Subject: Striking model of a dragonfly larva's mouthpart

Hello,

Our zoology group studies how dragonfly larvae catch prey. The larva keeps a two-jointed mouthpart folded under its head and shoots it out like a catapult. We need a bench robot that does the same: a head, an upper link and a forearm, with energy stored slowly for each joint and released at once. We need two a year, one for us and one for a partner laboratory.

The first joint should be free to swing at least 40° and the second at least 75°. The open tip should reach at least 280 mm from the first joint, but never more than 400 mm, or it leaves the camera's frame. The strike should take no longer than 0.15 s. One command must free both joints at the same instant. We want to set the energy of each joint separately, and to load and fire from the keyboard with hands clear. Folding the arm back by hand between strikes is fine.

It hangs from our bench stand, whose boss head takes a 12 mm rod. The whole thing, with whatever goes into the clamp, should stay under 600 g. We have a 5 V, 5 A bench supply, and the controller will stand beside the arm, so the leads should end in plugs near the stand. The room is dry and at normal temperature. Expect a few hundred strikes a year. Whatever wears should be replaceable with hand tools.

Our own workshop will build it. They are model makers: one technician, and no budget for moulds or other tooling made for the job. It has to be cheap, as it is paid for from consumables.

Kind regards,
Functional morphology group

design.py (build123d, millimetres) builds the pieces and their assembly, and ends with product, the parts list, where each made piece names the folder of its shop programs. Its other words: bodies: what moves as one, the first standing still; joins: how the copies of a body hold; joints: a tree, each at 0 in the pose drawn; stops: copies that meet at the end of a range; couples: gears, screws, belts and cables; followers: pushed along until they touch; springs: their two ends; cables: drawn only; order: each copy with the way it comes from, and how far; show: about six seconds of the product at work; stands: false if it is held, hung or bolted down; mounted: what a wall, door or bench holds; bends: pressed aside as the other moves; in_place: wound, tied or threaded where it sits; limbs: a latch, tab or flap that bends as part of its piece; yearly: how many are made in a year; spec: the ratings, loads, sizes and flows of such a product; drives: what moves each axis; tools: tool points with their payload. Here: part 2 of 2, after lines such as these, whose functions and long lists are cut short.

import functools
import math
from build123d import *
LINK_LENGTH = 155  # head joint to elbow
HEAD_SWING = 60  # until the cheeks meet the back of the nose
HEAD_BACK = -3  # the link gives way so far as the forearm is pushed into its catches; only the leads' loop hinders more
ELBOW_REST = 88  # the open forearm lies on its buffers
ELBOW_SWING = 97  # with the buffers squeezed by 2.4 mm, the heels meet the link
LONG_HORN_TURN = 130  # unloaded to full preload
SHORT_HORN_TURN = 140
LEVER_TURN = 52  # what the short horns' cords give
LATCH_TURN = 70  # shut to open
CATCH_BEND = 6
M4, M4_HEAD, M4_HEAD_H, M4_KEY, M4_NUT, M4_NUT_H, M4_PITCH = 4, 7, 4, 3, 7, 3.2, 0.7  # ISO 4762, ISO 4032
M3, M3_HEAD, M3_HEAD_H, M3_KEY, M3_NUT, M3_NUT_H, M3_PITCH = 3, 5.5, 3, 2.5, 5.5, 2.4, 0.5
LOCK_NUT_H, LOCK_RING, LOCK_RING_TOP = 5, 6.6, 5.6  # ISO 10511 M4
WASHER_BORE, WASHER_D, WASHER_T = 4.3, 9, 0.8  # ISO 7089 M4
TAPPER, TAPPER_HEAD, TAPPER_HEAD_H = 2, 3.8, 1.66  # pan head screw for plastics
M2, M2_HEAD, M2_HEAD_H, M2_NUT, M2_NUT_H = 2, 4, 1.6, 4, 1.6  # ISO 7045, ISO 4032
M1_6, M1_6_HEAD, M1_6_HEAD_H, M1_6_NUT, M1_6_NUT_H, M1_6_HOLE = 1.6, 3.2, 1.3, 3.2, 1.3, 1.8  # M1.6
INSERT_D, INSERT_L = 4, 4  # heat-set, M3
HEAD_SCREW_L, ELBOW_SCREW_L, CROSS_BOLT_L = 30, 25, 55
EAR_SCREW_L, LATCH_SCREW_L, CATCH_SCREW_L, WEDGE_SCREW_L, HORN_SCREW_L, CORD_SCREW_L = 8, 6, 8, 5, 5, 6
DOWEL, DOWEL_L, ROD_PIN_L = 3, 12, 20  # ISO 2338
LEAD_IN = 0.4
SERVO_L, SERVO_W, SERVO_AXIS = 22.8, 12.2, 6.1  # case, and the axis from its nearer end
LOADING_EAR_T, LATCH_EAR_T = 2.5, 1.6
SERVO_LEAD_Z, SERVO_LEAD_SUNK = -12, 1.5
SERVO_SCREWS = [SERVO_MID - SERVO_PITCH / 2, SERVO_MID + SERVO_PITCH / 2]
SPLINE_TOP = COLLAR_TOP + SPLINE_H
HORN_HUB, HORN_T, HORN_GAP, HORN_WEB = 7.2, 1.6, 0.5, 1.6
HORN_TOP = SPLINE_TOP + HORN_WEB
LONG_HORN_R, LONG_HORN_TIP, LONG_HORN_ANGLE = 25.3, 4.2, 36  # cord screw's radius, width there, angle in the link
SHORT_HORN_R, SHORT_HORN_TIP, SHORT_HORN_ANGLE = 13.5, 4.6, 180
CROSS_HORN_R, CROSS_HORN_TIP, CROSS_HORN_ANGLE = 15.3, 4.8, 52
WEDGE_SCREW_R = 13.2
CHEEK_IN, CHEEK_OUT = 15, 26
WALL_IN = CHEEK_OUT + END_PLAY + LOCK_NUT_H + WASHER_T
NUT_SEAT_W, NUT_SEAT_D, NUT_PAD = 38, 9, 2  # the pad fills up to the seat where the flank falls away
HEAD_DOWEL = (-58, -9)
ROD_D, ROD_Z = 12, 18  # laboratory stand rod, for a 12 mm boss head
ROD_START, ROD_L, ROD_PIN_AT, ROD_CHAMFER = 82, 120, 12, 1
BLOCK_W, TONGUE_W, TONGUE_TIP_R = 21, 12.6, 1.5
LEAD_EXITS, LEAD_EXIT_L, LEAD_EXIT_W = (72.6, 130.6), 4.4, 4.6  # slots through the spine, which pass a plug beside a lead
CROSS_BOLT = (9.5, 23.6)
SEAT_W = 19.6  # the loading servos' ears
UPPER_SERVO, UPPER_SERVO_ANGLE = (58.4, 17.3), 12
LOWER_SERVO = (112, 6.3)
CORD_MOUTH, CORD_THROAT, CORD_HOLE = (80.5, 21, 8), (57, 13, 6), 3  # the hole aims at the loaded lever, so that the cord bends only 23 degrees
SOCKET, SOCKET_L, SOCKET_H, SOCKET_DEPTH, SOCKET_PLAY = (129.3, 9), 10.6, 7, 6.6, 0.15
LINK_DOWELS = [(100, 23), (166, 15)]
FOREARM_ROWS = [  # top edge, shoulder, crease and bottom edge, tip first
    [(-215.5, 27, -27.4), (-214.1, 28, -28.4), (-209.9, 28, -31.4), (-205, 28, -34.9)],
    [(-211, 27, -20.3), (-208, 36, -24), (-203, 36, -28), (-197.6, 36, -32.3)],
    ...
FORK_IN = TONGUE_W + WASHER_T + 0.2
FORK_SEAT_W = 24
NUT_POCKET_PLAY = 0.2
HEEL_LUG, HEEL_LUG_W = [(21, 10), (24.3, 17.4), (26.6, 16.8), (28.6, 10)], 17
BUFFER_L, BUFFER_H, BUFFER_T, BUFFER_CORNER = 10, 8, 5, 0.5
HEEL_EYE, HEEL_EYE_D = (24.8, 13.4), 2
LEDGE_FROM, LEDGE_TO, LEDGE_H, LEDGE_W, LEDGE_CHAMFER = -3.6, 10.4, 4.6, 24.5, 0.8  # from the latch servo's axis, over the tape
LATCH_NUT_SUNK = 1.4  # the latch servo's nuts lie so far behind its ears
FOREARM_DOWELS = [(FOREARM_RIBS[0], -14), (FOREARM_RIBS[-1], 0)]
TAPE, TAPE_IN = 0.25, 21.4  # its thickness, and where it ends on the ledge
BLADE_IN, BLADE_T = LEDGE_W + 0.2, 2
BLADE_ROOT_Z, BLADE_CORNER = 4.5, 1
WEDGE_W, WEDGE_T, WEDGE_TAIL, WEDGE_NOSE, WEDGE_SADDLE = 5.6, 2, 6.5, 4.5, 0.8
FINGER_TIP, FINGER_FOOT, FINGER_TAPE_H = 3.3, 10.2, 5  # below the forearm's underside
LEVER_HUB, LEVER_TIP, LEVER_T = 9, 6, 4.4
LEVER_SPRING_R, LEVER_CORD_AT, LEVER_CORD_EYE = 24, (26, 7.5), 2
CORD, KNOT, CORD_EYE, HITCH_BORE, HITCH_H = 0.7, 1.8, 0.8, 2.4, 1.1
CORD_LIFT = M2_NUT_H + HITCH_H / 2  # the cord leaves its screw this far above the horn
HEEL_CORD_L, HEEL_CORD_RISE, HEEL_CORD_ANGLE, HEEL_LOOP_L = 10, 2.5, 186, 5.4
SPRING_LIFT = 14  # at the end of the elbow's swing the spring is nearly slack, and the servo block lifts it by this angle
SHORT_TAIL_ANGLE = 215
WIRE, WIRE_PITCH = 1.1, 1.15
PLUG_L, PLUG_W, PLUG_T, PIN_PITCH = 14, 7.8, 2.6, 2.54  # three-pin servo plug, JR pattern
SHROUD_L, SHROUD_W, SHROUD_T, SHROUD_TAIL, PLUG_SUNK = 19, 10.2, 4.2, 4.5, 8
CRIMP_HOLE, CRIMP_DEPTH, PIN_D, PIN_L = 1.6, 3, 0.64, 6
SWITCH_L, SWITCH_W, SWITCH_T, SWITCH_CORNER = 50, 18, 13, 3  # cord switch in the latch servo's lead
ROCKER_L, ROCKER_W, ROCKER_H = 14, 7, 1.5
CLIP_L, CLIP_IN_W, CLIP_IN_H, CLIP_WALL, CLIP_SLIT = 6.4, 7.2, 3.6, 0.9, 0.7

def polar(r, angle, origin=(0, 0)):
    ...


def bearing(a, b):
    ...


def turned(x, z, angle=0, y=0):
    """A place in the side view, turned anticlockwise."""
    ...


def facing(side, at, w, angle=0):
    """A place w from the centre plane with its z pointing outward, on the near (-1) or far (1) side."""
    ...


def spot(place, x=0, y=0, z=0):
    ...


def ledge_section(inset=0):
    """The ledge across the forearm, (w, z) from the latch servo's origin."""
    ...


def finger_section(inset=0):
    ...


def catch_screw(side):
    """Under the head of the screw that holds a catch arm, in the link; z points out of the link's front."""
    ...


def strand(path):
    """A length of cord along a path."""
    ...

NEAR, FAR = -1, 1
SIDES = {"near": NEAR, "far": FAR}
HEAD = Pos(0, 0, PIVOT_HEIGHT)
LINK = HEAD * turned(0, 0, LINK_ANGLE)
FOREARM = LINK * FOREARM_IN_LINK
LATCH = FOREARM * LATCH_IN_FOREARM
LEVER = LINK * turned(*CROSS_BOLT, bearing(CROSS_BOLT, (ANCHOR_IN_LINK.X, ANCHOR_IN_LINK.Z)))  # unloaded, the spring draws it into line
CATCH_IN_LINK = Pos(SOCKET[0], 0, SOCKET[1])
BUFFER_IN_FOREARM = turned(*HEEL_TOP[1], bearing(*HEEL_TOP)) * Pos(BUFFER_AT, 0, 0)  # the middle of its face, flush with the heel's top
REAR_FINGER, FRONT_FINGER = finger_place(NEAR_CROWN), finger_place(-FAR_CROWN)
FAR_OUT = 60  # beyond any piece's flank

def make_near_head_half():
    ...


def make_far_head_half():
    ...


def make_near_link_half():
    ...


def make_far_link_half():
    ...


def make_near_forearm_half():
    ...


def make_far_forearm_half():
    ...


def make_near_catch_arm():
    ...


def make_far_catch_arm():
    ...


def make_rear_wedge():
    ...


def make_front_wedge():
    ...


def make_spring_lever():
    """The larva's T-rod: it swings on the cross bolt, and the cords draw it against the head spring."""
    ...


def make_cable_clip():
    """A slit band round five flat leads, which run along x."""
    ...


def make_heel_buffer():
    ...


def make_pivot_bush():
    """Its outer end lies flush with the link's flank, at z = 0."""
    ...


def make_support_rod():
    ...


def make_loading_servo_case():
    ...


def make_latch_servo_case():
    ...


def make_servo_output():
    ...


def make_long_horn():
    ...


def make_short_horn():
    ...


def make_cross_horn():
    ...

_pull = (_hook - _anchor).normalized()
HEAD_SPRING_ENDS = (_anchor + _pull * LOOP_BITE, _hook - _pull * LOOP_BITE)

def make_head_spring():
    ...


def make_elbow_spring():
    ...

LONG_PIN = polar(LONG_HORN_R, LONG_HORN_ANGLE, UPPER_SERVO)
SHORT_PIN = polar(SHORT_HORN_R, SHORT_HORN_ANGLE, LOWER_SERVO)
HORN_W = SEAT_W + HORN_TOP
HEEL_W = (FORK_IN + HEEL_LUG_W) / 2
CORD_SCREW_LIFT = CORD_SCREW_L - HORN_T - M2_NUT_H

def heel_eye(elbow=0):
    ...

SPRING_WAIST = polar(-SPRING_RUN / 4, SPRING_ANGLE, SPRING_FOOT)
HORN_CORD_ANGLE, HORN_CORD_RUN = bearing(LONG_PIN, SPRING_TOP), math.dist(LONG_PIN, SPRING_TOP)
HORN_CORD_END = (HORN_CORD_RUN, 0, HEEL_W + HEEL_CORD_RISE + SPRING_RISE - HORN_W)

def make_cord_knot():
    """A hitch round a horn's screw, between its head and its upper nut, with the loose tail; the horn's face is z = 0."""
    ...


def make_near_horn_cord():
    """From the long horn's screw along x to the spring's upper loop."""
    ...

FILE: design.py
def make_far_horn_cord():
    return mirror(make_near_horn_cord(), Plane.XZ)


def make_heel_cord():
    """A loop through the heel's lug, which lies about z = 0, knotted to the spring's lower loop along x."""
    half, bite = (HEEL_LUG_W - FORK_IN) / 2 + CORD / 2 + 0.3, (HEEL_EYE_D - CORD) / 2 - 0.05
    knot = (HEEL_CORD_L - CORD_EYE - KNOT / 2 + 0.1, 0, HEEL_CORD_RISE)
    with BuildLine() as path:
        FilletPolyline((knot[0], 0, knot[2] + CORD / 2 + 0.05), (HEEL_LOOP_L, 0, half + 0.3), (bite, 0, half + 0.3), (bite, 0, -half), (HEEL_LOOP_L, 0, -half), (knot[0], 0, knot[2] - CORD / 2 - 0.05), radius=CORD * 0.8)
    with BuildPart() as cord:
        add(strand(path.wire()))
        with Locations(knot):
            Sphere(KNOT / 2)
        with Locations(Pos(HEEL_CORD_L, 0, HEEL_CORD_RISE) * Rot(90, 0, 0)):
            Torus(CORD_EYE, CORD / 2)
    return cord.part


def make_ledge_tape():
    """Wrapped round the ledge's lip; x runs outward, y down and z along the ledge, from its middle."""
    with BuildPart() as tape:
        with BuildSketch():
            add(ledge_section())
            add(ledge_section(TAPE), mode=Mode.SUBTRACT)
            Rectangle(2 * TAPE_IN, FAR_OUT, mode=Mode.SUBTRACT)
        extrude(amount=(LEDGE_TO - LEDGE_FROM) / 2, both=True)
    return tape.part


def make_finger_tape():
    """One turn round a wedge's finger."""
    with BuildPart() as tape:
        with BuildSketch():
            add(finger_section())
            add(finger_section(TAPE), mode=Mode.SUBTRACT)
        extrude(amount=FINGER_TAPE_H)
    return tape.part


def make_servo_plug():
    """Its lead comes in at x = 0."""
    with BuildPart() as plug:
        Box(PLUG_L, PLUG_W, PLUG_T, align=(Align.MIN, Align.CENTER, Align.CENTER))
        chamfer(plug.edges().filter_by(Axis.X).group_by(Axis.Z)[-1], LEAD_IN)  # its key
        with Locations(Plane.YZ.reverse()):
            with GridLocations(PIN_PITCH, 0, 3, 1):
                Hole(CRIMP_HOLE / 2, CRIMP_DEPTH)
        with Locations(Plane.YZ.offset(PLUG_L)):
            with GridLocations(PIN_PITCH, 0, 3, 1):
                Hole(PIN_D / 2, PIN_L + 0.5)
    return plug.part


def make_servo_socket():
    """The shrouded end of an extension lead; origin: that of the plug in it."""
    mouth, end = PLUG_L - PLUG_SUNK, PLUG_L - PLUG_SUNK + SHROUD_L + SHROUD_TAIL
    with BuildPart() as socket:
        with Locations((mouth, 0, 0)):
            Box(SHROUD_L, SHROUD_W, SHROUD_T, align=(Align.MIN, Align.CENTER, Align.CENTER))
            Box(SHROUD_L + SHROUD_TAIL, PLUG_W, PLUG_T, align=(Align.MIN, Align.CENTER, Align.CENTER))
            Box(PLUG_SUNK, PLUG_W + 0.1, PLUG_T + 0.1, align=(Align.MIN, Align.CENTER, Align.CENTER), mode=Mode.SUBTRACT)
        with BuildSketch(Plane.YZ.offset(PLUG_L)):
            with GridLocations(PIN_PITCH, 0, 3, 1):
                Circle(PIN_D / 2)
        extrude(amount=-PIN_L)
        with Locations(Plane.YZ.offset(end)):
            with GridLocations(PIN_PITCH, 0, 3, 1):
                Hole(CRIMP_HOLE / 2, CRIMP_DEPTH)
    return socket.part


SOCKET_END = PLUG_L - PLUG_SUNK + SHROUD_L + SHROUD_TAIL


def make_latch_switch():
    """The lead comes in at x = 0 and leaves at the other end; only its 5 V wire is broken."""
    with BuildPart() as switch:
        Box(SWITCH_L, SWITCH_W, SWITCH_T, align=(Align.MIN, Align.CENTER, Align.CENTER))
        chamfer(switch.edges().filter_by(Axis.Z), SWITCH_CORNER)
        with Locations((SWITCH_L / 2, 0, SWITCH_T / 2)):  # rocker
            Box(ROCKER_L, ROCKER_W, 2 * ROCKER_H)
        with Locations((0, 0, 0), (SWITCH_L, 0, 0)):  # ways in for the lead
            Box(2 * CRIMP_DEPTH, 3 * PIN_PITCH, CRIMP_HOLE, mode=Mode.SUBTRACT)
    return switch.part


def cap_screw(d, length, head, height, key):
    with BuildPart() as screw:
        Cylinder(d / 2, length, align=(Align.CENTER, Align.CENTER, Align.MAX))
        Cylinder(head / 2, height, align=(Align.CENTER, Align.CENTER, Align.MIN))
        chamfer([screw.edges().filter_by(GeomType.CIRCLE).sort_by(Axis.Z)[k] for k in (0, -1)], d / 10)
        with BuildSketch(Plane.XY.offset(height)):
            RegularPolygon(key / 2, 6, major_radius=False)
        extrude(amount=-0.55 * height, mode=Mode.SUBTRACT)
    return screw.part


def pan_screw(d, length, head, height, point):
    with BuildPart() as screw:
        with BuildSketch(Plane.XZ):
            with BuildLine():
                Polyline((0.3 * head, height), (0, height), (0, -length), (max(d / 2 - point, 0.2), -length), (d / 2, point - length), (d / 2, 0), (head / 2, 0), (head / 2, height / 2))
                TangentArc((head / 2, height / 2), (0.3 * head, height), tangent=(0, 1))
            make_face()
        revolve(axis=Axis.Z)
        with BuildSketch(Plane.XY.offset(height)):  # cross recess
            Rectangle(head / 2, d / 4)
            Rectangle(d / 4, head / 2)
        extrude(amount=-height / 2, mode=Mode.SUBTRACT)
    return screw.part


def nut(d, flats, height):
    with BuildPart() as part:
        with BuildSketch(Plane.XZ):
            Polygon((d / 2, 0), (flats / 2, 0), (0.6 * flats, 0.08 * flats), (0.6 * flats, height - 0.08 * flats), (flats / 2, height), (d / 2, height), align=None)
        revolve(axis=Axis.Z)
        with BuildSketch():
            RegularPolygon(flats / 2, 6, major_radius=False)
        extrude(amount=height, mode=Mode.INTERSECT)
    return part.part


def pin(length):
    with BuildPart() as part:
        Cylinder(DOWEL / 2, length, align=(Align.CENTER, Align.CENTER, Align.MIN))
        chamfer(part.edges().filter_by(GeomType.CIRCLE), DOWEL / 10)
    return part.part


def make_head_screw():
    return cap_screw(M4, HEAD_SCREW_L, M4_HEAD, M4_HEAD_H, M4_KEY)


def make_elbow_screw():
    return cap_screw(M4, ELBOW_SCREW_L, M4_HEAD, M4_HEAD_H, M4_KEY)


def make_cross_bolt():
    return cap_screw(M3, CROSS_BOLT_L, M3_HEAD, M3_HEAD_H, M3_KEY)


def make_pivot_nut():
    return nut(M4, M4_NUT, M4_NUT_H)


def make_lock_nut():
    with BuildPart() as part:
        add(make_pivot_nut())
        with BuildSketch(Plane.XZ):  # collar with the nylon ring
            Polygon((M4 / 2, M4_NUT_H), (LOCK_RING / 2, M4_NUT_H), (LOCK_RING / 2, LOCK_NUT_H - 0.5), (LOCK_RING_TOP / 2, LOCK_NUT_H), (M4 / 2, LOCK_NUT_H), align=None)
        revolve(axis=Axis.Z)
    return part.part


def make_cross_nut():
    return nut(M3, M3_NUT, M3_NUT_H)


def make_washer():
    with BuildPart() as washer:
        Cylinder(WASHER_D / 2, WASHER_T, align=(Align.CENTER, Align.CENTER, Align.MIN))
        Hole(WASHER_BORE / 2)
    return washer.part


def make_ear_screw():
    return pan_screw(TAPPER, EAR_SCREW_L, TAPPER_HEAD, TAPPER_HEAD_H, 0.8 * TAPPER)


def make_catch_screw():
    return pan_screw(TAPPER, CATCH_SCREW_L, TAPPER_HEAD, TAPPER_HEAD_H, 0.8 * TAPPER)


def make_cord_screw():
    return pan_screw(M2, CORD_SCREW_L, M2_HEAD, M2_HEAD_H, 0.12 * M2)


def make_latch_screw():
    return pan_screw(M2, LATCH_SCREW_L, M2_HEAD, M2_HEAD_H, 0.12 * M2)


def make_m2_nut():
    return nut(M2, M2_NUT, M2_NUT_H)


def make_wedge_screw():
    return pan_screw(M1_6, WEDGE_SCREW_L, M1_6_HEAD, M1_6_HEAD_H, 0.12 * M1_6)


def make_wedge_nut():
    return nut(M1_6, M1_6_NUT, M1_6_NUT_H)


def make_lever_insert():
    with BuildPart() as insert:
        Cylinder(INSERT_D / 2, INSERT_L, align=(Align.CENTER, Align.CENTER, Align.MAX))
        Hole(M3 / 2)
    return insert.part


def make_horn_screw():
    return pan_screw(M2, HORN_SCREW_L, M2_HEAD, M2_HEAD_H, 0.12 * M2)


def make_dowel():
    return pin(DOWEL_L)


def make_rod_pin():
    return pin(ROD_PIN_L)


# ================================================================ places
BOTH = (NEAR, FAR)
UPPER_SERVOS = [LINK * facing(s, UPPER_SERVO, SEAT_W, UPPER_SERVO_ANGLE) for s in BOTH]
LOWER_SERVOS = [LINK * facing(s, LOWER_SERVO, SEAT_W) for s in BOTH]
LONG_HORNS = [LINK * facing(s, UPPER_SERVO, SEAT_W, LONG_HORN_ANGLE) for s in BOTH]
SHORT_HORNS = [LINK * facing(s, LOWER_SERVO, SEAT_W, SHORT_HORN_ANGLE) for s in BOTH]
CROSS_HORN = LATCH * Rot(0, 0, CROSS_HORN_ANGLE)
LEDGES = [LATCH * Pos((LEDGE_FROM + LEDGE_TO) / 2, 0, 0) * Rot(0, 0, half_turn) * Plane.YZ.location for half_turn in (0, 180)]
CROSS_NUTS = [(NEAR, CHEEK_IN - M3_NUT_H), (FAR, CHEEK_IN - M3_NUT_H), (FAR, CHEEK_OUT)]  # each cheek is clamped
HORN_CORDS = [LINK * facing(s, LONG_PIN, HORN_W, HORN_CORD_ANGLE) for s in BOTH]
HEEL_CORDS = [LINK * facing(s, heel_eye(), HEEL_W, HEEL_CORD_ANGLE) for s in BOTH]
CORD_HITCHES = [LINK * facing(s, SHORT_PIN, HORN_W, SHORT_TAIL_ANGLE - 180 * (s > 0)) for s in BOTH]
ELBOW_SPRING_ENDS = [(spot(a, *HORN_CORD_END), spot(b, HEEL_CORD_L, 0, HEEL_CORD_RISE)) for a, b in zip(HORN_CORDS, HEEL_CORDS)]
ELBOW_SPRINGS = [Plane(a, x_dir=(b - a).cross(Vector(0, 1, 0)), z_dir=b - a).location for a, b in ELBOW_SPRING_ENDS]
HEAD_SPRING = Plane(HEAD_SPRING_ENDS[0], x_dir=(0, 1, 0), z_dir=_pull).location
ROD = HEAD * Plane((ROD_START, 0, ROD_Z), x_dir=(0, 0, -1), z_dir=(1, 0, 0)).location
DOWELS = [place * facing(FAR, at, -DOWEL_L / 2) for place, ats in ((HEAD, [HEAD_DOWEL]), (LINK, LINK_DOWELS), (FOREARM, FOREARM_DOWELS)) for at in ats]

# The harness: places along its middle, x along the leads on their way from the servos to the controller
BACK_CLIP, NECK_CLIP = LINK * turned(124, 33, 174), LINK * turned(65.5, 33.5, 184)
LOOP_CLIPS = [HEAD * turned(81.5, -20.3, 0), HEAD * turned(66.8, -4.2, 178)]
TOP_CLIPS = [HEAD * turned(70.6, 31.4, 5), HEAD * turned(81, 33.2, 12), HEAD * turned(132, 40.3, 8)]
CLIPS = [BACK_CLIP, NECK_CLIP, *LOOP_CLIPS, *TOP_CLIPS]
INLINE_PLUGS = [LINK * turned(102, 38.7, 186), HEAD * turned(94, 32, 7, y=3), HEAD * turned(94, 39, 5, y=8), HEAD * turned(150.8, 49.7, 52) * Rot(90, 0, 0)]
LATCH_SWITCH = HEAD * turned(208, 30, 0)  # behind the rod, clear of the other plugs
END_PLUGS = [LATCH_SWITCH * Pos(SWITCH_L + 12, 0, 0), *(HEAD * turned(178, 30 + k * 5, 0) for k in range(1, 4)), HEAD * turned(177, 82.5, 48) * Rot(90, 0, 0)]  # to the controller
TURNED_OVER = [INLINE_PLUGS[0], END_PLUGS[0], END_PLUGS[3]]  # their leads lie the other way round, and the key goes with them

if __name__ == "__main__":
    loading_servo, servo_output, horn_screw = make_loading_servo_case(), make_servo_output(), make_horn_screw()
    long_horn, short_horn, ear_screw, wedge_screw, wedge_nut = make_long_horn(), make_short_horn(), make_ear_screw(), make_wedge_screw(), make_wedge_nut()
    head_screw, elbow_screw, pivot_nut, cross_nut, washer = make_head_screw(), make_elbow_screw(), make_pivot_nut(), make_cross_nut(), make_washer()
    lock_nut, cord_screw, m2_nut, tenon_screw = make_lock_nut(), make_cord_screw(), make_m2_nut(), make_catch_screw()
    latch_screw, heel_buffer, ledge_tape, finger_tape = make_latch_screw(), make_heel_buffer(), make_ledge_tape(), make_finger_tape()
    elbow_spring, heel_cord, cord_knot, pivot_bush = make_elbow_spring(), make_heel_cord(), make_cord_knot(), make_pivot_bush()
    dowel, cable_clip, servo_plug, servo_socket = make_dowel(), make_cable_clip(), make_servo_plug(), make_servo_socket()
    assembly = Compound(children=[
        HEAD * make_near_head_half(),  # Near head half-1
        HEAD * make_far_head_half(),  # Far head half-1
        ROD * make_support_rod(),  # Support rod-1
        HEAD * facing(FAR, (ROD_START + ROD_PIN_AT, ROD_Z), -ROD_PIN_L / 2) * make_rod_pin(),  # Rod pin-1
        LINK * make_near_link_half(),  # Near link half-1
        LINK * make_far_link_half(),  # Far link half-1
        *[LINK * facing(s, at, w) * pivot_bush for at, w in (((0, 0), CHEEK_OUT), ((LINK_LENGTH, 0), TONGUE_W)) for s in BOTH],  # Pivot bush
        FOREARM * make_near_forearm_half(),  # Near forearm half-1
        FOREARM * make_far_forearm_half(),  # Far forearm half-1
        *[place * dowel for place in DOWELS],  # Dowel
        *[HEAD * facing(s, (0, 0), NUT_SEAT_W + M4_NUT_H) * head_screw for s in BOTH],  # Head screw
        *[HEAD * facing(s, (0, 0), NUT_SEAT_W, 20) * pivot_nut for s in BOTH],  # Head nut
        *[HEAD * facing(-s, (0, 0), WASHER_T - WALL_IN, 20) * lock_nut for s in BOTH],  # Head lock nut
        *[HEAD * facing(s, (0, 0), WALL_IN - WASHER_T) * washer for s in BOTH],  # Head washer
        *[FOREARM * facing(s, (0, 0), FORK_SEAT_W + M4_NUT_H) * elbow_screw for s in BOTH],  # Elbow screw
        *[FOREARM * facing(s, (0, 0), FORK_SEAT_W, 35) * pivot_nut for s in BOTH],  # Elbow nut
        *[FOREARM * facing(-s, (0, 0), -FORK_IN - NUT_POCKET_PLAY - LOCK_NUT_H) * lock_nut for s in BOTH],  # Elbow lock nut
        *[FOREARM * facing(s, (0, 0), FORK_IN - WASHER_T) * washer for s in BOTH],  # Elbow washer
        *[FOREARM * BUFFER_IN_FOREARM * facing(s, (0, -BUFFER_H / 2), FORK_IN) * heel_buffer for s in BOTH],  # Heel buffer
        *[place * ledge_tape for place in LEDGES],  # Ledge tape
        LINK * facing(NEAR, CROSS_BOLT, CHEEK_OUT) * make_cross_bolt(),  # Cross bolt-1
        *[LINK * facing(s, CROSS_BOLT, w) * cross_nut for s, w in CROSS_NUTS],  # Cross nut
        LEVER * make_spring_lever(),  # Spring lever-1
        LEVER * facing(NEAR, (0, 0), LEVER_T / 2) * make_lever_insert(),  # Lever insert-1
        HEAD_SPRING * make_head_spring(),  # Head spring-1
        *[place * loading_servo for place in UPPER_SERVOS + LOWER_SERVOS],  # Loading servo
        *[place * servo_output for place in LONG_HORNS + SHORT_HORNS],  # Loading servo output
        LATCH * make_latch_servo_case(),  # Latch servo-1
        CROSS_HORN * servo_output,  # Latch servo output-1
        *[place * Pos(x, 0, LOADING_EAR_T) * ear_screw for place in UPPER_SERVOS + LOWER_SERVOS for x in SERVO_SCREWS],  # Ear screw
        *[LATCH * Pos(x, 0, LATCH_EAR_T) * latch_screw for x in SERVO_SCREWS],  # Latch screw
        *[LATCH * Pos(x, 0, -LATCH_NUT_SUNK - M2_NUT_H) * m2_nut for x in SERVO_SCREWS],  # Latch nut
        *[place * long_horn for place in LONG_HORNS],  # Long horn
        *[place * short_horn for place in SHORT_HORNS],  # Short horn
        CROSS_HORN * make_cross_horn(),  # Cross horn-1
        *[place * Pos(0, 0, HORN_TOP) * horn_screw for place in [*LONG_HORNS, *SHORT_HORNS, CROSS_HORN]],  # Horn screw
        *[place * Pos(0, 0, CORD_SCREW_LIFT) * cord_screw for place in HORN_CORDS + CORD_HITCHES],  # Cord screw
        *[place * Pos(0, 0, z) * m2_nut for z in (0, -HORN_T - M2_NUT_H) for place in HORN_CORDS + CORD_HITCHES],  # Cord nut
        HORN_CORDS[0] * make_near_horn_cord(),  # Near horn cord-1
        HORN_CORDS[1] * make_far_horn_cord(),  # Far horn cord-1
        *[place * heel_cord for place in HEEL_CORDS],  # Heel cord
        *[place * cord_knot for place in CORD_HITCHES],  # Cord knot
        *[place * elbow_spring for place in ELBOW_SPRINGS],  # Elbow spring
        LINK * CATCH_IN_LINK * make_near_catch_arm(),  # Near catch arm-1
        LINK * CATCH_IN_LINK * make_far_catch_arm(),  # Far catch arm-1
        *[LINK * catch_screw(s) * tenon_screw for s in BOTH],  # Catch screw
        LATCH * make_rear_wedge(),  # Rear wedge-1
        LATCH * Rot(0, 0, 180) * make_front_wedge(),  # Front wedge-1
        *[LATCH * place * finger_tape for place in (REAR_FINGER, Rot(0, 0, 180) * FRONT_FINGER)],  # Finger tape
        *[CROSS_HORN * Pos(x, 0, HORN_TOP) * wedge_screw for x in (WEDGE_SCREW_R, -WEDGE_SCREW_R)],  # Wedge screw
        *[CROSS_HORN * Pos(x, 0, HORN_TOP - HORN_T - WEDGE_T - M1_6_NUT_H) * wedge_nut for x in (WEDGE_SCREW_R, -WEDGE_SCREW_R)],  # Wedge nut
        *[place * cable_clip for place in CLIPS],  # Cable clip
        *[place * Rot(180 * (place in TURNED_OVER), 0, 0) * servo_plug for place in INLINE_PLUGS + END_PLUGS],  # Servo plug
        *[place * servo_socket for place in INLINE_PLUGS],  # Servo socket
        LATCH_SWITCH * make_latch_switch(),  # Latch switch-1
    ])

# ================================================================ leads and cords
def listed(v):
    return [round(c, 3) for c in v]


def through(body, place, x=0, y=0, z=0, pitch=WIRE_PITCH):
    """A station of a flat lead that runs along the place's x, its three wires side by side along y."""
    return body, place * Pos(x, y, z), pitch


def lead(colours, stations):
    return [{"d": WIRE, "finish": f"{colour} plastic", "through": [[body, listed(spot(place, 0, k * pitch)), listed(place.x_axis.direction)] for body, place, pitch in stations]}
            for k, colour in zip((-1, 0, 1), colours)]


def out_of(body, servo):
    return [through(body, servo, SERVO_AXIS - SERVO_LEAD_SUNK, 0, SERVO_LEAD_Z), through(body, servo, SERVO_AXIS + 0.5, 0, SERVO_LEAD_Z)]


def into(body, plug):
    return [through(body, plug, -0.5, pitch=PIN_PITCH), through(body, plug, CRIMP_DEPTH, pitch=PIN_PITCH)]


def from_socket(body, plug):
    return [through(body, plug, SOCKET_END - CRIMP_DEPTH, pitch=PIN_PITCH), through(body, plug, SOCKET_END + 0.5, pitch=PIN_PITCH)]


def in_clip(body, clip, side, layer):
    return [through(body, clip, end * CLIP_L / 2, side * LANE, -layer * WIRE_PITCH) for end in (-1, 1)]


def bundle(side, layer):
    """From the link's neck, through the slack loop and the head's frame, to the second clip on top."""
    def bend(body, x, z, angle):
        return [through(body, HEAD * turned(x, z, angle), 0, side * LANE, -layer * WIRE_PITCH)]
    return [*in_clip("link", NECK_CLIP, side, layer), *bend("link", 62.6, -21.6, 80), *bend("link", 69, -17, 0), *in_clip("link", LOOP_CLIPS[0], side, layer),
            *bend("link", 91, -13, 92), *in_clip("link", LOOP_CLIPS[1], side, layer), *bend("link", 56.5, -2.5, 158),
            *bend("head", 49.5, 2.4, 128), *bend("head", 45, 14, 88), *bend("head", 51.5, 27.3, 36),
            *in_clip("head", TOP_CLIPS[0], side, layer), *in_clip("head", TOP_CLIPS[1], side, layer)]


def over_head(side, layer):
    return [through("head", HEAD * turned(x, z, angle), 0, side * LANE - 2, -layer * WIRE_PITCH) for x, z, angle in ((98, 37, 8), (116, 38.4, 4))]


def to_controller(side, layer, plug):
    return [*in_clip("head", TOP_CLIPS[2], side, layer), through("head", HEAD * turned(158, 37.5 - 1.4 * layer, 0), 0, side * LANE), *into("head", plug)]


def lower_lead(side):
    y = side * LANE
    return [*out_of("link", LOWER_SERVOS[side > 0] * Rot(180 * (side > 0), 0, 0) * Pos(0, 0, -2 * SERVO_LEAD_Z * (side > 0))),
            through("link", LINK * turned(LEAD_EXITS[1], 16, 90, y)), through("link", LINK * turned(LEAD_EXITS[1], 27.6, 90, y)),
            *in_clip("link", BACK_CLIP, side, -1), through("link", LINK * turned(100, 33, 174, y)), through("link", LINK * turned(85, 34.2, 180, y)),
            *bundle(side, 0), *into("head", INLINE_PLUGS[1 + (side > 0)])]


def upper_lead(side):
    return [*out_of("link", UPPER_SERVOS[side > 0] * Rot(180 * (side > 0), 0, 0) * Pos(0, 0, -2 * SERVO_LEAD_Z * (side > 0))),
            through("link", LINK * turned(LEAD_EXITS[0], 25, 90, side * LANE)), through("link", LINK * turned(LEAD_EXITS[0], 28.6, 90, side * LANE)),
            *bundle(side, -1), *over_head(side, -1)]


def cord(side):
    """From a short horn's screw, in through the link's flank, to the spring lever."""
    mouth, throat = (spot(LINK, x, side * w, z) for x, w, z in (CORD_MOUTH, CORD_THROAT))
    name = "near" if side < 0 else "far"
    start, eye = spot(CORD_HITCHES[side > 0], 0, 0, CORD_LIFT) - LINK.z_axis.direction * (HITCH_BORE + CORD) / 2, spot(LEVER, LEVER_CORD_AT[0], side * LEVER_T / 2, LEVER_CORD_AT[1])
    stations = [(f"{name} short horn", start), ("link", mouth), ("link", throat), ("lever", eye)]
    return {"d": CORD, "finish": "#d9d93c plastic", "through": [[body, listed(at)] for body, at in stations]}


LANE = 1.5 * WIRE_PITCH + 0.05
JR, FUTABA = ("#5a2a18", "#c0281e", "#f08c14"), ("#151515", "#c0281e", "#f2efe9")  # ground, 5 V, pulse
LATCH_LEAD = [(12.8, 9.5, -55), (14.6, 2.5, -65), (19.5, -1.2, -8)]  # through the slot in the forearm's underside
ELBOW_LOOP = [("forearm", 83.3, -131.5, -52), ("link", 136.3, -126, 62), ("link", 138.6, -114, 100), ("link", 130, -94.6, 128), ("link", 112.5, -86, 152)]
# Supply, off the arm: the servo rail is 5 V from a 5 A bench supply; all five servos stalled take 4 A, and loading takes about 2 A.
# The microcontroller has its own 5 V, 0.6 A module, with the same ground. The two servos of a catapult get mirrored pulses, and always wind together.
# Each servo has its own driver and potentiometer in its case, and takes ground, 5 V and its pulse by one lead of 0.14 mm2 wires (0.8 A at stall):
#   upper servos, near and far: out at the link's neck, through the bundle, to end plugs 4 and 5 (far: by inline plug 4);
#   lower servos, near and far: out above the elbow, through the bundle, inline plugs 2 and 3, to end plugs 2 and 3;
#   latch servo: round the elbow to inline plug 1, then the black, red and white extension through the bundle and the cord switch to end plug 1.
# The cord switch breaks the latch servo's 5 V wire; ground and pulse pass through it uncut. It is opened, with the latch shut, before anyone reaches in.
# There is no brake, outside sensor or stop button: the controller unwinds the horns with the latch shut, then cuts the rail.
CABLES = [
    *lead(JR[::-1], [*out_of("forearm", LATCH * Rot(180, 0, 0) * Pos(0, 0, -2 * SERVO_LEAD_Z)), *[through("forearm", LATCH * Rot(180, 0, 0) * turned(*at)) for at in LATCH_LEAD],
                     *[through(body, HEAD * turned(x, z, angle)) for body, x, z, angle in ELBOW_LOOP], *in_clip("link", BACK_CLIP, NEAR, 1), *into("link", INLINE_PLUGS[0])]),
    *lead(FUTABA[::-1], [*from_socket("link", INLINE_PLUGS[0]), *bundle(NEAR, 1), *over_head(NEAR, 1), *to_controller(NEAR, 1, LATCH_SWITCH * Pos(-30, 0, 0)), *into("head", LATCH_SWITCH)]),
    *lead(FUTABA[::-1], [*[through("head", LATCH_SWITCH, x, pitch=PIN_PITCH) for x in (SWITCH_L - CRIMP_DEPTH, SWITCH_L + 0.5)], *into("head", END_PLUGS[0])]),
    *lead(JR, lower_lead(NEAR)),
    *lead(JR, lower_lead(FAR)),
    *lead(JR, [*from_socket("head", INLINE_PLUGS[1]), *to_controller(NEAR, 0, END_PLUGS[1])]),
    *lead(JR, [*from_socket("head", INLINE_PLUGS[2]), *to_controller(FAR, 0, END_PLUGS[2])]),
    *lead(JR[::-1], [*upper_lead(NEAR), *to_controller(NEAR, -1, END_PLUGS[3])]),
    *lead(JR, [*upper_lead(FAR), *in_clip("head", TOP_CLIPS[2], FAR, -1), *into("head", INLINE_PLUGS[3])]),
    *lead(JR, [*from_socket("head", INLINE_PLUGS[3]), *into("head", END_PLUGS[4])]),
    cord(NEAR), cord(FAR)]


# ================================================================ product
def copies(name, *numbers):
    return [f"{name}-{n}" for n in numbers]


def hinge(name, on, moves, place, axis, span, **more):
    return {"name": name, "type": "hinge", "on": on, "moves": moves, "at": listed(place.position), "axis": listed(axis), **({"range": span} if span else {}), **more}


def put(names, way, travel):
    return {"put": names, "from": listed(way), "travel": travel}


def printed(folder, colour="#ece6da"):
    return {"folder": folder, "material": "PLA", "finish": f"{colour} plastic"}


def full_thread(d, pitch, length, grams):
    return {"bought": f"socket cap screw M{d} x {length}, threaded up to the head, A2", "material": "stainless steel 304", "finish": "stainless steel", "grams": grams,
            "threads": [{"male": True, "d": d, "pitch": pitch, "from": [0, 0, 0], "to": [0, 0, -length]}]}


def pose(head, elbow, load):
    """The joints' values with the horns at this share of their turn; taut cords line up with the spring."""
    pull = bearing(polar(LONG_HORN_R, LONG_HORN_ANGLE + load * LONG_HORN_TURN, UPPER_SERVO), heel_eye(elbow))
    lift = SPRING_LIFT * max(elbow - ELBOW_REST, 0) / (ELBOW_SWING - ELBOW_REST)
    values = {"head joint": head, "elbow": elbow}
    for name in SIDES:
        values |= {f"{name} elbow loader": load * LONG_HORN_TURN, f"{name} head loader": load * SHORT_HORN_TURN,
                   f"{name} horn cord.turn": pull - HORN_CORD_ANGLE - load * LONG_HORN_TURN if load else 0,
                   f"{name} heel cord.turn": pull - bearing(SPRING_WAIST, heel_eye()) - elbow - lift if load else 0}
    return {joint: round(value, 1) for joint, value in values.items()}


def loaded(*but):
    """What is set before the strike: the springs loaded and the latch open."""
    return {"latch": LATCH_TURN, **{joint: value for joint, value in pose(0, ELBOW_SWING, 1).items() if joint not in but}}


ANTICLOCKWISE, CLOCKWISE, UP = (0, -1, 0), (0, 1, 0), (0, 0, 1)
TO_NEAR, TO_FAR = (0, -1, 0), (0, 1, 0)
BELOW = LATCH.z_axis.direction
LINK_BACK, LINK_TOP = LINK.z_axis.direction, -LINK.x_axis.direction
STRIKE_HEAD, STRIKE_ELBOW = 48, ELBOW_REST
LOADING_SERVO = "hobby servo micro 13 g, metal gears, 5 V, 0.196 N m"
LATCH_SERVO = "hobby servo micro 10 g, plastic gears, 5 V, 0.13 N m"
LINE = {"material": "nylon cord", "finish": "#d9d93c plastic", "grams": 0.05, "flexible": True}
HORN = {"material": "pom", "finish": "white plastic"}
OUTPUT_THREAD = [{"male": False, "d": M2, "pitch": 0.4, "from": [0, 0, SPLINE_TOP], "to": [0, 0, SPLINE_TOP - HORN_SCREW_L + 0.5]}]


def each_side(step):
    """The steps that step(k, name, way) gives for the near side (k = 1) and for the far one (k = 2)."""
    return [s for k, (name, side) in enumerate(SIDES.items(), 1) for s in step(k, name, (0, side, 0))]


def with_servos(k, name, way):
    """A half of the link gets its two pivot bushes and its two servos."""
    return [{"put": [f"{name.title()} link half-1"]}, put(copies("Pivot bush", k, k + 2), way, 20), *[put([f"Loading servo-{n}", f"Loading servo output-{n}"], way, 30) for n in (k, k + 2)],
            put(copies("Ear screw", 2 * k - 1, 2 * k, 2 * k + 3, 2 * k + 4), way, 20)]


def with_post(name, n, way):
    """A horn gets its cord screw between two nuts, and then goes on its spline."""
    steps = [{"put": [name]}, put([f"Cord nut-{n}"], way, 10), put([f"Cord screw-{n}"], way, 15), put([f"Cord nut-{n + 4}"], -Vector(way), 10)]
    return [{"group": f"horn {n}", "steps": steps}, put([f"@horn {n}"], way, 15)]


product = {
    "name": "Dual-catapult model of a dragonfly larva's mouthpart",
    "yearly": 2,
    "pieces": {
        "Near head half": printed("near_head_half"), "Far head half": printed("far_head_half"),
        "Near link half": printed("near_link_half"), "Far link half": printed("far_link_half"),
        "Near forearm half": printed("near_forearm_half"), "Far forearm half": printed("far_forearm_half"),
        "Near catch arm": printed("near_catch_arm"), "Far catch arm": printed("far_catch_arm"),
        "Rear wedge": printed("rear_wedge", "#181818"), "Front wedge": printed("front_wedge", "#181818"),
        "Spring lever": printed("spring_lever"), "Cable clip": printed("cable_clip"),
        "Heel buffer": {"folder": "heel_buffer", "material": "rubber NBR", "finish": "white rubber"},
        "Pivot bush": {"folder": "pivot_bush", "material": "brass", "finish": "brass"},
        "Support rod": {"folder": "support_rod", "material": "free-cutting steel 11SMnPb30", "finish": "blackened steel"},
        "Rod pin": {"bought": f"ISO2338 {DOWEL}x{ROD_PIN_L}"}, "Dowel": {"bought": f"ISO2338 {DOWEL}x{DOWEL_L}"},

        "Head screw": full_thread(M4, M4_PITCH, HEAD_SCREW_L, 4), "Head nut": {"bought": "ISO4032 M4"}, "Head lock nut": {"bought": "ISO10511 M4"}, "Head washer": {"bought": "ISO7089 M4"},
        # The elbow screws are of class 10.9: they take the blow of the buffers. All four pivots' lock nuts are drawn up only lightly, to 200 N.
        "Elbow screw": {"bought": f"ISO4762 M4x{ELBOW_SCREW_L}", "finish": "zinc steel"}, "Elbow nut": {"bought": "ISO4032 M4"}, "Elbow lock nut": {"bought": "ISO10511 M4"}, "Elbow washer": {"bought": "NYLON M4"},
        "Cross bolt": full_thread(M3, M3_PITCH, CROSS_BOLT_L, 3.2), "Lever insert": {"bought": f"INSERT M3x{INSERT_L}"}, "Cross nut": {"bought": "ISO4032 M3"},
        "Ear screw": {"bought": f"TAPPING {TAPPER}x{EAR_SCREW_L}"}, "Catch screw": {"bought": f"TAPPING {TAPPER}x{CATCH_SCREW_L}"},
        # The cord, cross, latch and wedge nuts go on with threadlocker.
        "Latch screw": {"bought": f"ISO7045 M2x{LATCH_SCREW_L}"}, "Latch nut": {"bought": "ISO4032 M2"},
        "Cord screw": {"bought": f"ISO7045 M2x{CORD_SCREW_L}", "finish": "blackened steel"}, "Cord nut": {"bought": "ISO4032 M2"},
        "Wedge screw": {"bought": f"ISO7045 M1.6x{WEDGE_SCREW_L}"}, "Wedge nut": {"bought": "ISO4032 M1.6"},
        "Horn screw": {"bought": f"ISO7045 M2x{HORN_SCREW_L}", "finish": "blackened steel"},
        "Loading servo": {"bought": LOADING_SERVO, "material": "pa6, glass-filled", "finish": "black plastic", "grams": 12.3},
        "Loading servo output": {"bought": LOADING_SERVO, "material": "brass", "finish": "brass", "grams": 0.7, "threads": OUTPUT_THREAD},
        "Latch servo": {"bought": LATCH_SERVO, "material": "pc", "finish": "#b9b5b0 plastic", "grams": 9.8},
        "Latch servo output": {"bought": LATCH_SERVO, "material": "pom", "finish": "white plastic", "grams": 0.2, "threads": OUTPUT_THREAD},
        "Long horn": {"bought": "servo horn, two arms, 20-tooth spline", "grams": 0.6, **HORN},
        "Short horn": {"bought": "servo horn, one arm, 20-tooth spline", "grams": 0.3, **HORN},
        "Cross horn": {"bought": "servo horn, four arms, 20-tooth spline", "grams": 0.6, **HORN},
        "Head spring": {"bought": "extension spring 9.1 x 27.4 x 1, two loops, 1.2 N/mm", "material": "spring steel", "finish": "steel", "grams": 2.8},
        "Elbow spring": {"bought": "extension spring 5.7 x 59.2 x 0.6, two loops, 0.12 N/mm", "material": "spring steel", "finish": "#4a3c30 paint", "grams": 3},
        "Near horn cord": {"bought": "braided line 0.7, 120 long", **LINE}, "Far horn cord": {"bought": "braided line 0.7, 120 long", **LINE},
        "Heel cord": {"bought": "braided line 0.7, 60 long", **LINE},
        "Cord knot": {"bought": "braided line 0.7, hitch at its end", **LINE},
        "Ledge tape": {"bought": f"PTFE film tape {TAPE}, self-adhesive, {LEDGE_TO - LEDGE_FROM:g} wide", "material": "PTFE", "finish": "white plastic", "grams": 0.07},
        "Finger tape": {"bought": f"PTFE film tape {TAPE}, self-adhesive, black, {FINGER_TAPE_H} wide", "material": "PTFE", "finish": "#181818 plastic", "grams": 0.05},
        "Servo plug": {"bought": "servo plug JR, 3 pins at 2.54, 3 A", "material": "pa6", "finish": "black plastic", "grams": 0.4},
        "Latch switch": {"bought": "in-line cord switch, single-pole, 2 A", "material": "pa6", "finish": "black plastic", "grams": 10},
        "Servo socket": {"bought": "servo socket JR, 3 pins at 2.54, 3 A", "material": "pa6", "finish": "black plastic", "grams": 0.9}},
    "bodies": {  # the clips and plugs hang on the leads, and the springs stretch between two bodies; each is listed with the nearest
        "head": ["Near head half-1", "Far head half-1", "Support rod-1"],
        "link": ["Near link half-1", "Far link half-1", *copies("Pivot bush", 1, 2, 3, 4), *copies("Dowel", 2, 3), "Cross bolt-1", *copies("Cross nut", 1, 2, 3), *copies("Loading servo", 1, 2, 3, 4),
                 *copies("Ear screw", *range(1, 9)), "Near catch arm-1", "Far catch arm-1", *copies("Catch screw", 1, 2), *copies("Cable clip", 1, 2, 3, 4), "Servo plug-1", "Servo socket-1"],
        "forearm": ["Near forearm half-1", "Far forearm half-1", *copies("Dowel", 4, 5), *copies("Elbow screw", 1, 2), *copies("Elbow nut", 1, 2), *copies("Elbow lock nut", 1, 2),
                    *copies("Elbow washer", 1, 2), *copies("Heel buffer", 1, 2), *copies("Ledge tape", 1, 2), "Latch servo-1", *copies("Latch screw", 1, 2), *copies("Latch nut", 1, 2)],
        "lever": ["Spring lever-1", "Lever insert-1"],
        "latch horn": ["Latch servo output-1", "Cross horn-1", "Horn screw-5", "Rear wedge-1", "Front wedge-1", *copies("Finger tape", 1, 2), *copies("Wedge screw", 1, 2), *copies("Wedge nut", 1, 2)],
        **dict(each_side(lambda k, name, way: [
            (f"{name} long horn", [f"Loading servo output-{k}", f"Long horn-{k}", f"Horn screw-{k}", f"Cord screw-{k}", *copies("Cord nut", k, k + 4)]),
            (f"{name} short horn", [f"Loading servo output-{k + 2}", f"Short horn-{k}", f"Horn screw-{k + 2}", f"Cord screw-{k + 2}", *copies("Cord nut", k + 2, k + 6), f"Cord knot-{k}"]),
            (f"{name} horn cord", [f"{name.title()} horn cord-1"]), (f"{name} heel cord", [f"Heel cord-{k}", f"Elbow spring-{k}"])]))},
    "joins": [
        *[[f"Near {part} half-1", f"Far {part} half-1", "glue"] for part in ("head", "link", "forearm")],
        *[["Support rod-1", f"{side} head half-1", "glue"] for side in ("Near", "Far")],
        *each_side(lambda k, name, way: [[f"{piece}-{k}", f"{name.title()} forearm half-1", "glue"] for piece in ("Heel buffer", "Ledge tape")]),
        ["Finger tape-1", "Rear wedge-1", "glue"], ["Finger tape-2", "Front wedge-1", "glue"],  # the tapes by their own adhesive
        ["Lever insert-1", "Spring lever-1", "press"],  # knurled, and melted in with an iron
        *each_side(lambda k, name, way: [[f"Pivot bush-{n}", f"{name.title()} link half-1", "press"] for n in (k, k + 2)]),
        *[[f"Heel cord-{k}", f"Elbow spring-{k}", "tie"] for k in (1, 2)],
        *[[f"Servo plug-{k}", f"Servo socket-{k}", "press"] for k in range(1, 5)]],  # plugged in, and held by their contacts
    "joints": [
        # The latch holds both joints: the latched forearm's tip bears under the nose. Springs and weight open them, and a hand folds them.
        hinge("head joint", "head", "link", HEAD, CLOCKWISE, [HEAD_BACK, HEAD_SWING], after=loaded("head joint")),
        hinge("elbow", "link", "forearm", FOREARM, ANTICLOCKWISE, [0, ELBOW_SWING], after=loaded("head joint", "elbow"), holds_by=["Near catch arm-1", "Ledge tape-1"]),
        hinge("latch", "forearm", "latch horn", LATCH, BELOW, [0, LATCH_TURN]),
        hinge("lever", "link", "lever", LEVER, ANTICLOCKWISE, [0, LEVER_TURN], type="screw", pitch=M3_PITCH),
        *each_side(lambda k, name, way: [
            hinge(f"{name} elbow loader", "link", f"{name} long horn", LONG_HORNS[k - 1], ANTICLOCKWISE, [0, LONG_HORN_TURN]),
            hinge(f"{name} head loader", "link", f"{name} short horn", SHORT_HORNS[k - 1], ANTICLOCKWISE, [0, SHORT_HORN_TURN]),
            hinge(f"{name} horn cord", f"{name} long horn", f"{name} horn cord", HORN_CORDS[k - 1], ANTICLOCKWISE, None, type="ball", slack=True),
            hinge(f"{name} heel cord", "forearm", f"{name} heel cord", HEEL_CORDS[k - 1], ANTICLOCKWISE, None, type="ball", slack=True)])],
    "limbs": [{"name": f"{name} catch", "of": f"{name.title()} catch arm-1", "box": [[-FAR_OUT, -FAR_OUT, -FAR_OUT], [FAR_OUT, FAR_OUT, BLADE_ROOT_Z - SOCKET[1]]],
               "at": listed(spot(LINK, SOCKET[0], side * (BLADE_IN + BLADE_T / 2), BLADE_ROOT_Z)), "axis": listed(LINK.x_axis.direction * side), "range": [0, CATCH_BEND]} for name, side in SIDES.items()],
    "followers": each_side(lambda k, name, way: [{"joint": f"{name} catch", "between": [f"{name} catch", f"Finger tape-{k}", f"Ledge tape-{k}"], "toward": -1}]),
    "bends": each_side(lambda k, name, way: [[f"Heel buffer-{k}", f"{name.title()} link half-1"]]),
    # Both head loaders pull the lever together, slowly at first and faster later
    "couples": [{"follows": "lever", "drive": "near head loader", "ratio": round(LEVER_TURN / SHORT_HORN_TURN, 3), "cable": True}],
    "stops": [{"joint": "head joint", "at": HEAD_SWING, "between": ["Near link half-1", "Near head half-1"]},
              {"joint": "elbow", "at": 0, "between": ["Near forearm half-1", "Near head half-1"]},
              {"joint": "elbow", "at": ELBOW_SWING, "between": ["Near forearm half-1", "Near link half-1"]}],
    "springs": [{"copy": "Head spring-1", "from": ["head", listed(HEAD_SPRING_ENDS[0])], "to": ["lever", listed(HEAD_SPRING_ENDS[1])]},
                *each_side(lambda k, name, way: [{"copy": f"Elbow spring-{k}", "from": [f"{name} horn cord", listed(ELBOW_SPRING_ENDS[k - 1][0])], "to": [f"{name} heel cord", listed(ELBOW_SPRING_ENDS[k - 1][1])]}])],
    # Hobby servos are rated by their stall torque; loading takes up to 0.09 N m of each, and release 0.07 at a friction of 0.1.
    "drives": [{"joint": "latch", "by": ["Latch servo-1", "Latch servo output-1"], "rated": 0.13, "peak": 0.13, "speed": 600},
               *each_side(lambda k, name, way: [{"joint": f"{name} {spring} loader", "by": [f"Loading servo-{n}", f"Loading servo output-{n}"], "rated": 0.196, "peak": 0.196, "speed": 545}
                                                for spring, n in (("elbow", k), ("head", k + 2))])],
    "tools": [{"on": "Near forearm half-1", "at": listed(spot(FOREARM, FOREARM_ROWS[0][2][0], 0, FOREARM_ROWS[0][2][2])), "payload_kg": 0}],
    "cables": CABLES,
    "order": [
        {"group": "forearm", "steps": [
            {"put": ["Far forearm half-1"]}, put([*copies("Dowel", 4, 5), *copies("Latch nut", 1, 2), "Elbow lock nut-2"], TO_NEAR, 20), put(["Latch servo-1", "Latch servo output-1"], TO_NEAR, 30),
            put(["Near forearm half-1"], TO_NEAR, 50), put(["Elbow lock nut-1"], TO_FAR, 10), put(copies("Latch screw", 1, 2), BELOW, 20),
            put(copies("Heel buffer", 1, 2), (FOREARM * BUFFER_IN_FOREARM).z_axis.direction, 15), {"put": copies("Ledge tape", 1, 2), "in_place": "wound"},
            {"group": "latch horn", "steps": [
                {"put": ["Cross horn-1"]}, put(["Rear wedge-1", "Front wedge-1"], -BELOW, 15), put(copies("Wedge screw", 1, 2), BELOW, 15), put(copies("Wedge nut", 1, 2), -BELOW, 15),
                {"put": copies("Finger tape", 1, 2), "in_place": "wound"}]},
            put(["@latch horn"], BELOW, 20), put(["Horn screw-5"], BELOW, 15)]},
        {"group": "link", "steps": [
            # Each half gets its servos while it is open, and their leads are laid into the spine's slots.
            *with_servos(2, "far", TO_FAR), put(copies("Dowel", 2, 3), TO_NEAR, 20),
            {"group": "near link", "steps": [
                *with_servos(1, "near", TO_NEAR), put(["Cross bolt-1"], TO_NEAR, 60), put(["Cross nut-1"], TO_FAR, 45),
                {"group": "lever", "steps": [{"put": ["Spring lever-1"]}, put(["Lever insert-1"], TO_NEAR, 10)]},
                put(["@lever"], TO_FAR, 35), put(["Cross nut-2"], TO_FAR, 20)]},
            put(["@near link"], TO_NEAR, 60), put(["Cross nut-3"], TO_FAR, 10),
            *each_side(lambda k, name, way: [
                *with_post(f"Long horn-{k}", k, way), *with_post(f"Short horn-{k}", k + 2, way), put(copies("Horn screw", k, k + 2), way, 15),
                {"put": [f"Cord knot-{k}"], "in_place": "tied"}, put([f"{name.title()} catch arm-1"], way, 20), put([f"Catch screw-{k}"], -LINK_BACK, 20)]),
            put(["@forearm"], -LINK_BACK, 60),
            *each_side(lambda k, name, way: [
                put([f"Elbow washer-{k}"], -LINK_TOP, 40), put([f"Elbow nut-{k}"], way, 10), put([f"Elbow screw-{k}"], way, 30),
                put([f"Elbow spring-{k}"], way, 30), {"put": [f"{name.title()} horn cord-1", f"Heel cord-{k}"], "in_place": "tied"}])]},
        {"put": ["Far head half-1"]},
        {"group": "rod", "steps": [{"put": ["Support rod-1"]}, put(["Rod pin-1"], TO_NEAR, 20)]},
        put(["@rod"], TO_NEAR, 30), put(["Dowel-1"], TO_NEAR, 20), put(["Near head half-1"], TO_NEAR, 50),
        put(["@link"], (0, 0, -1), 80),
        *each_side(lambda k, name, way: [put([f"Head washer-{k}"], UP, 40), put([f"Head lock nut-{k}"], UP, 40), put([f"Head nut-{k}"], way, 10), put([f"Head screw-{k}"], way, 35)]),
        {"put": ["Head spring-1"], "in_place": "threaded"},
        put(copies("Servo socket", 1), LINK_BACK, 15), put(copies("Servo socket", 2, 4), TO_NEAR, 40), put(copies("Servo socket", 3), UP, 40),
        *[put([f"Servo plug-{k}"], -place.x_axis.direction, PLUG_SUNK + 1) for k, place in enumerate(INLINE_PLUGS, 1)],
        put(["Latch switch-1", *copies("Servo plug", *range(5, 10))], TO_NEAR, 40), put(copies("Cable clip", *range(1, 8)), TO_NEAR, 50)],
    "show": [
        {"move": pose(0, 0, 0.5), "seconds": 0.7}, {"move": pose(0, 0, 1), "seconds": 0.7},
        {"move": {"latch": LATCH_TURN}, "seconds": 0.6},
        {"move": pose(STRIKE_HEAD, STRIKE_ELBOW, 1), "seconds": 0.5}, {"move": pose(STRIKE_HEAD, STRIKE_ELBOW, 1), "seconds": 1},
        {"move": pose(STRIKE_HEAD / 2, STRIKE_ELBOW / 2, 0.7), "seconds": 0.9}, {"move": pose(0, 0, 0), "seconds": 1.1},
        {"move": {"latch": 0}, "seconds": 0.5}],
    "stands": False, "mounted": ["Support rod-1"],
    "spec": {"grams": 455,
             "volts": 5, "watts": 20}}  # all five servos stalled
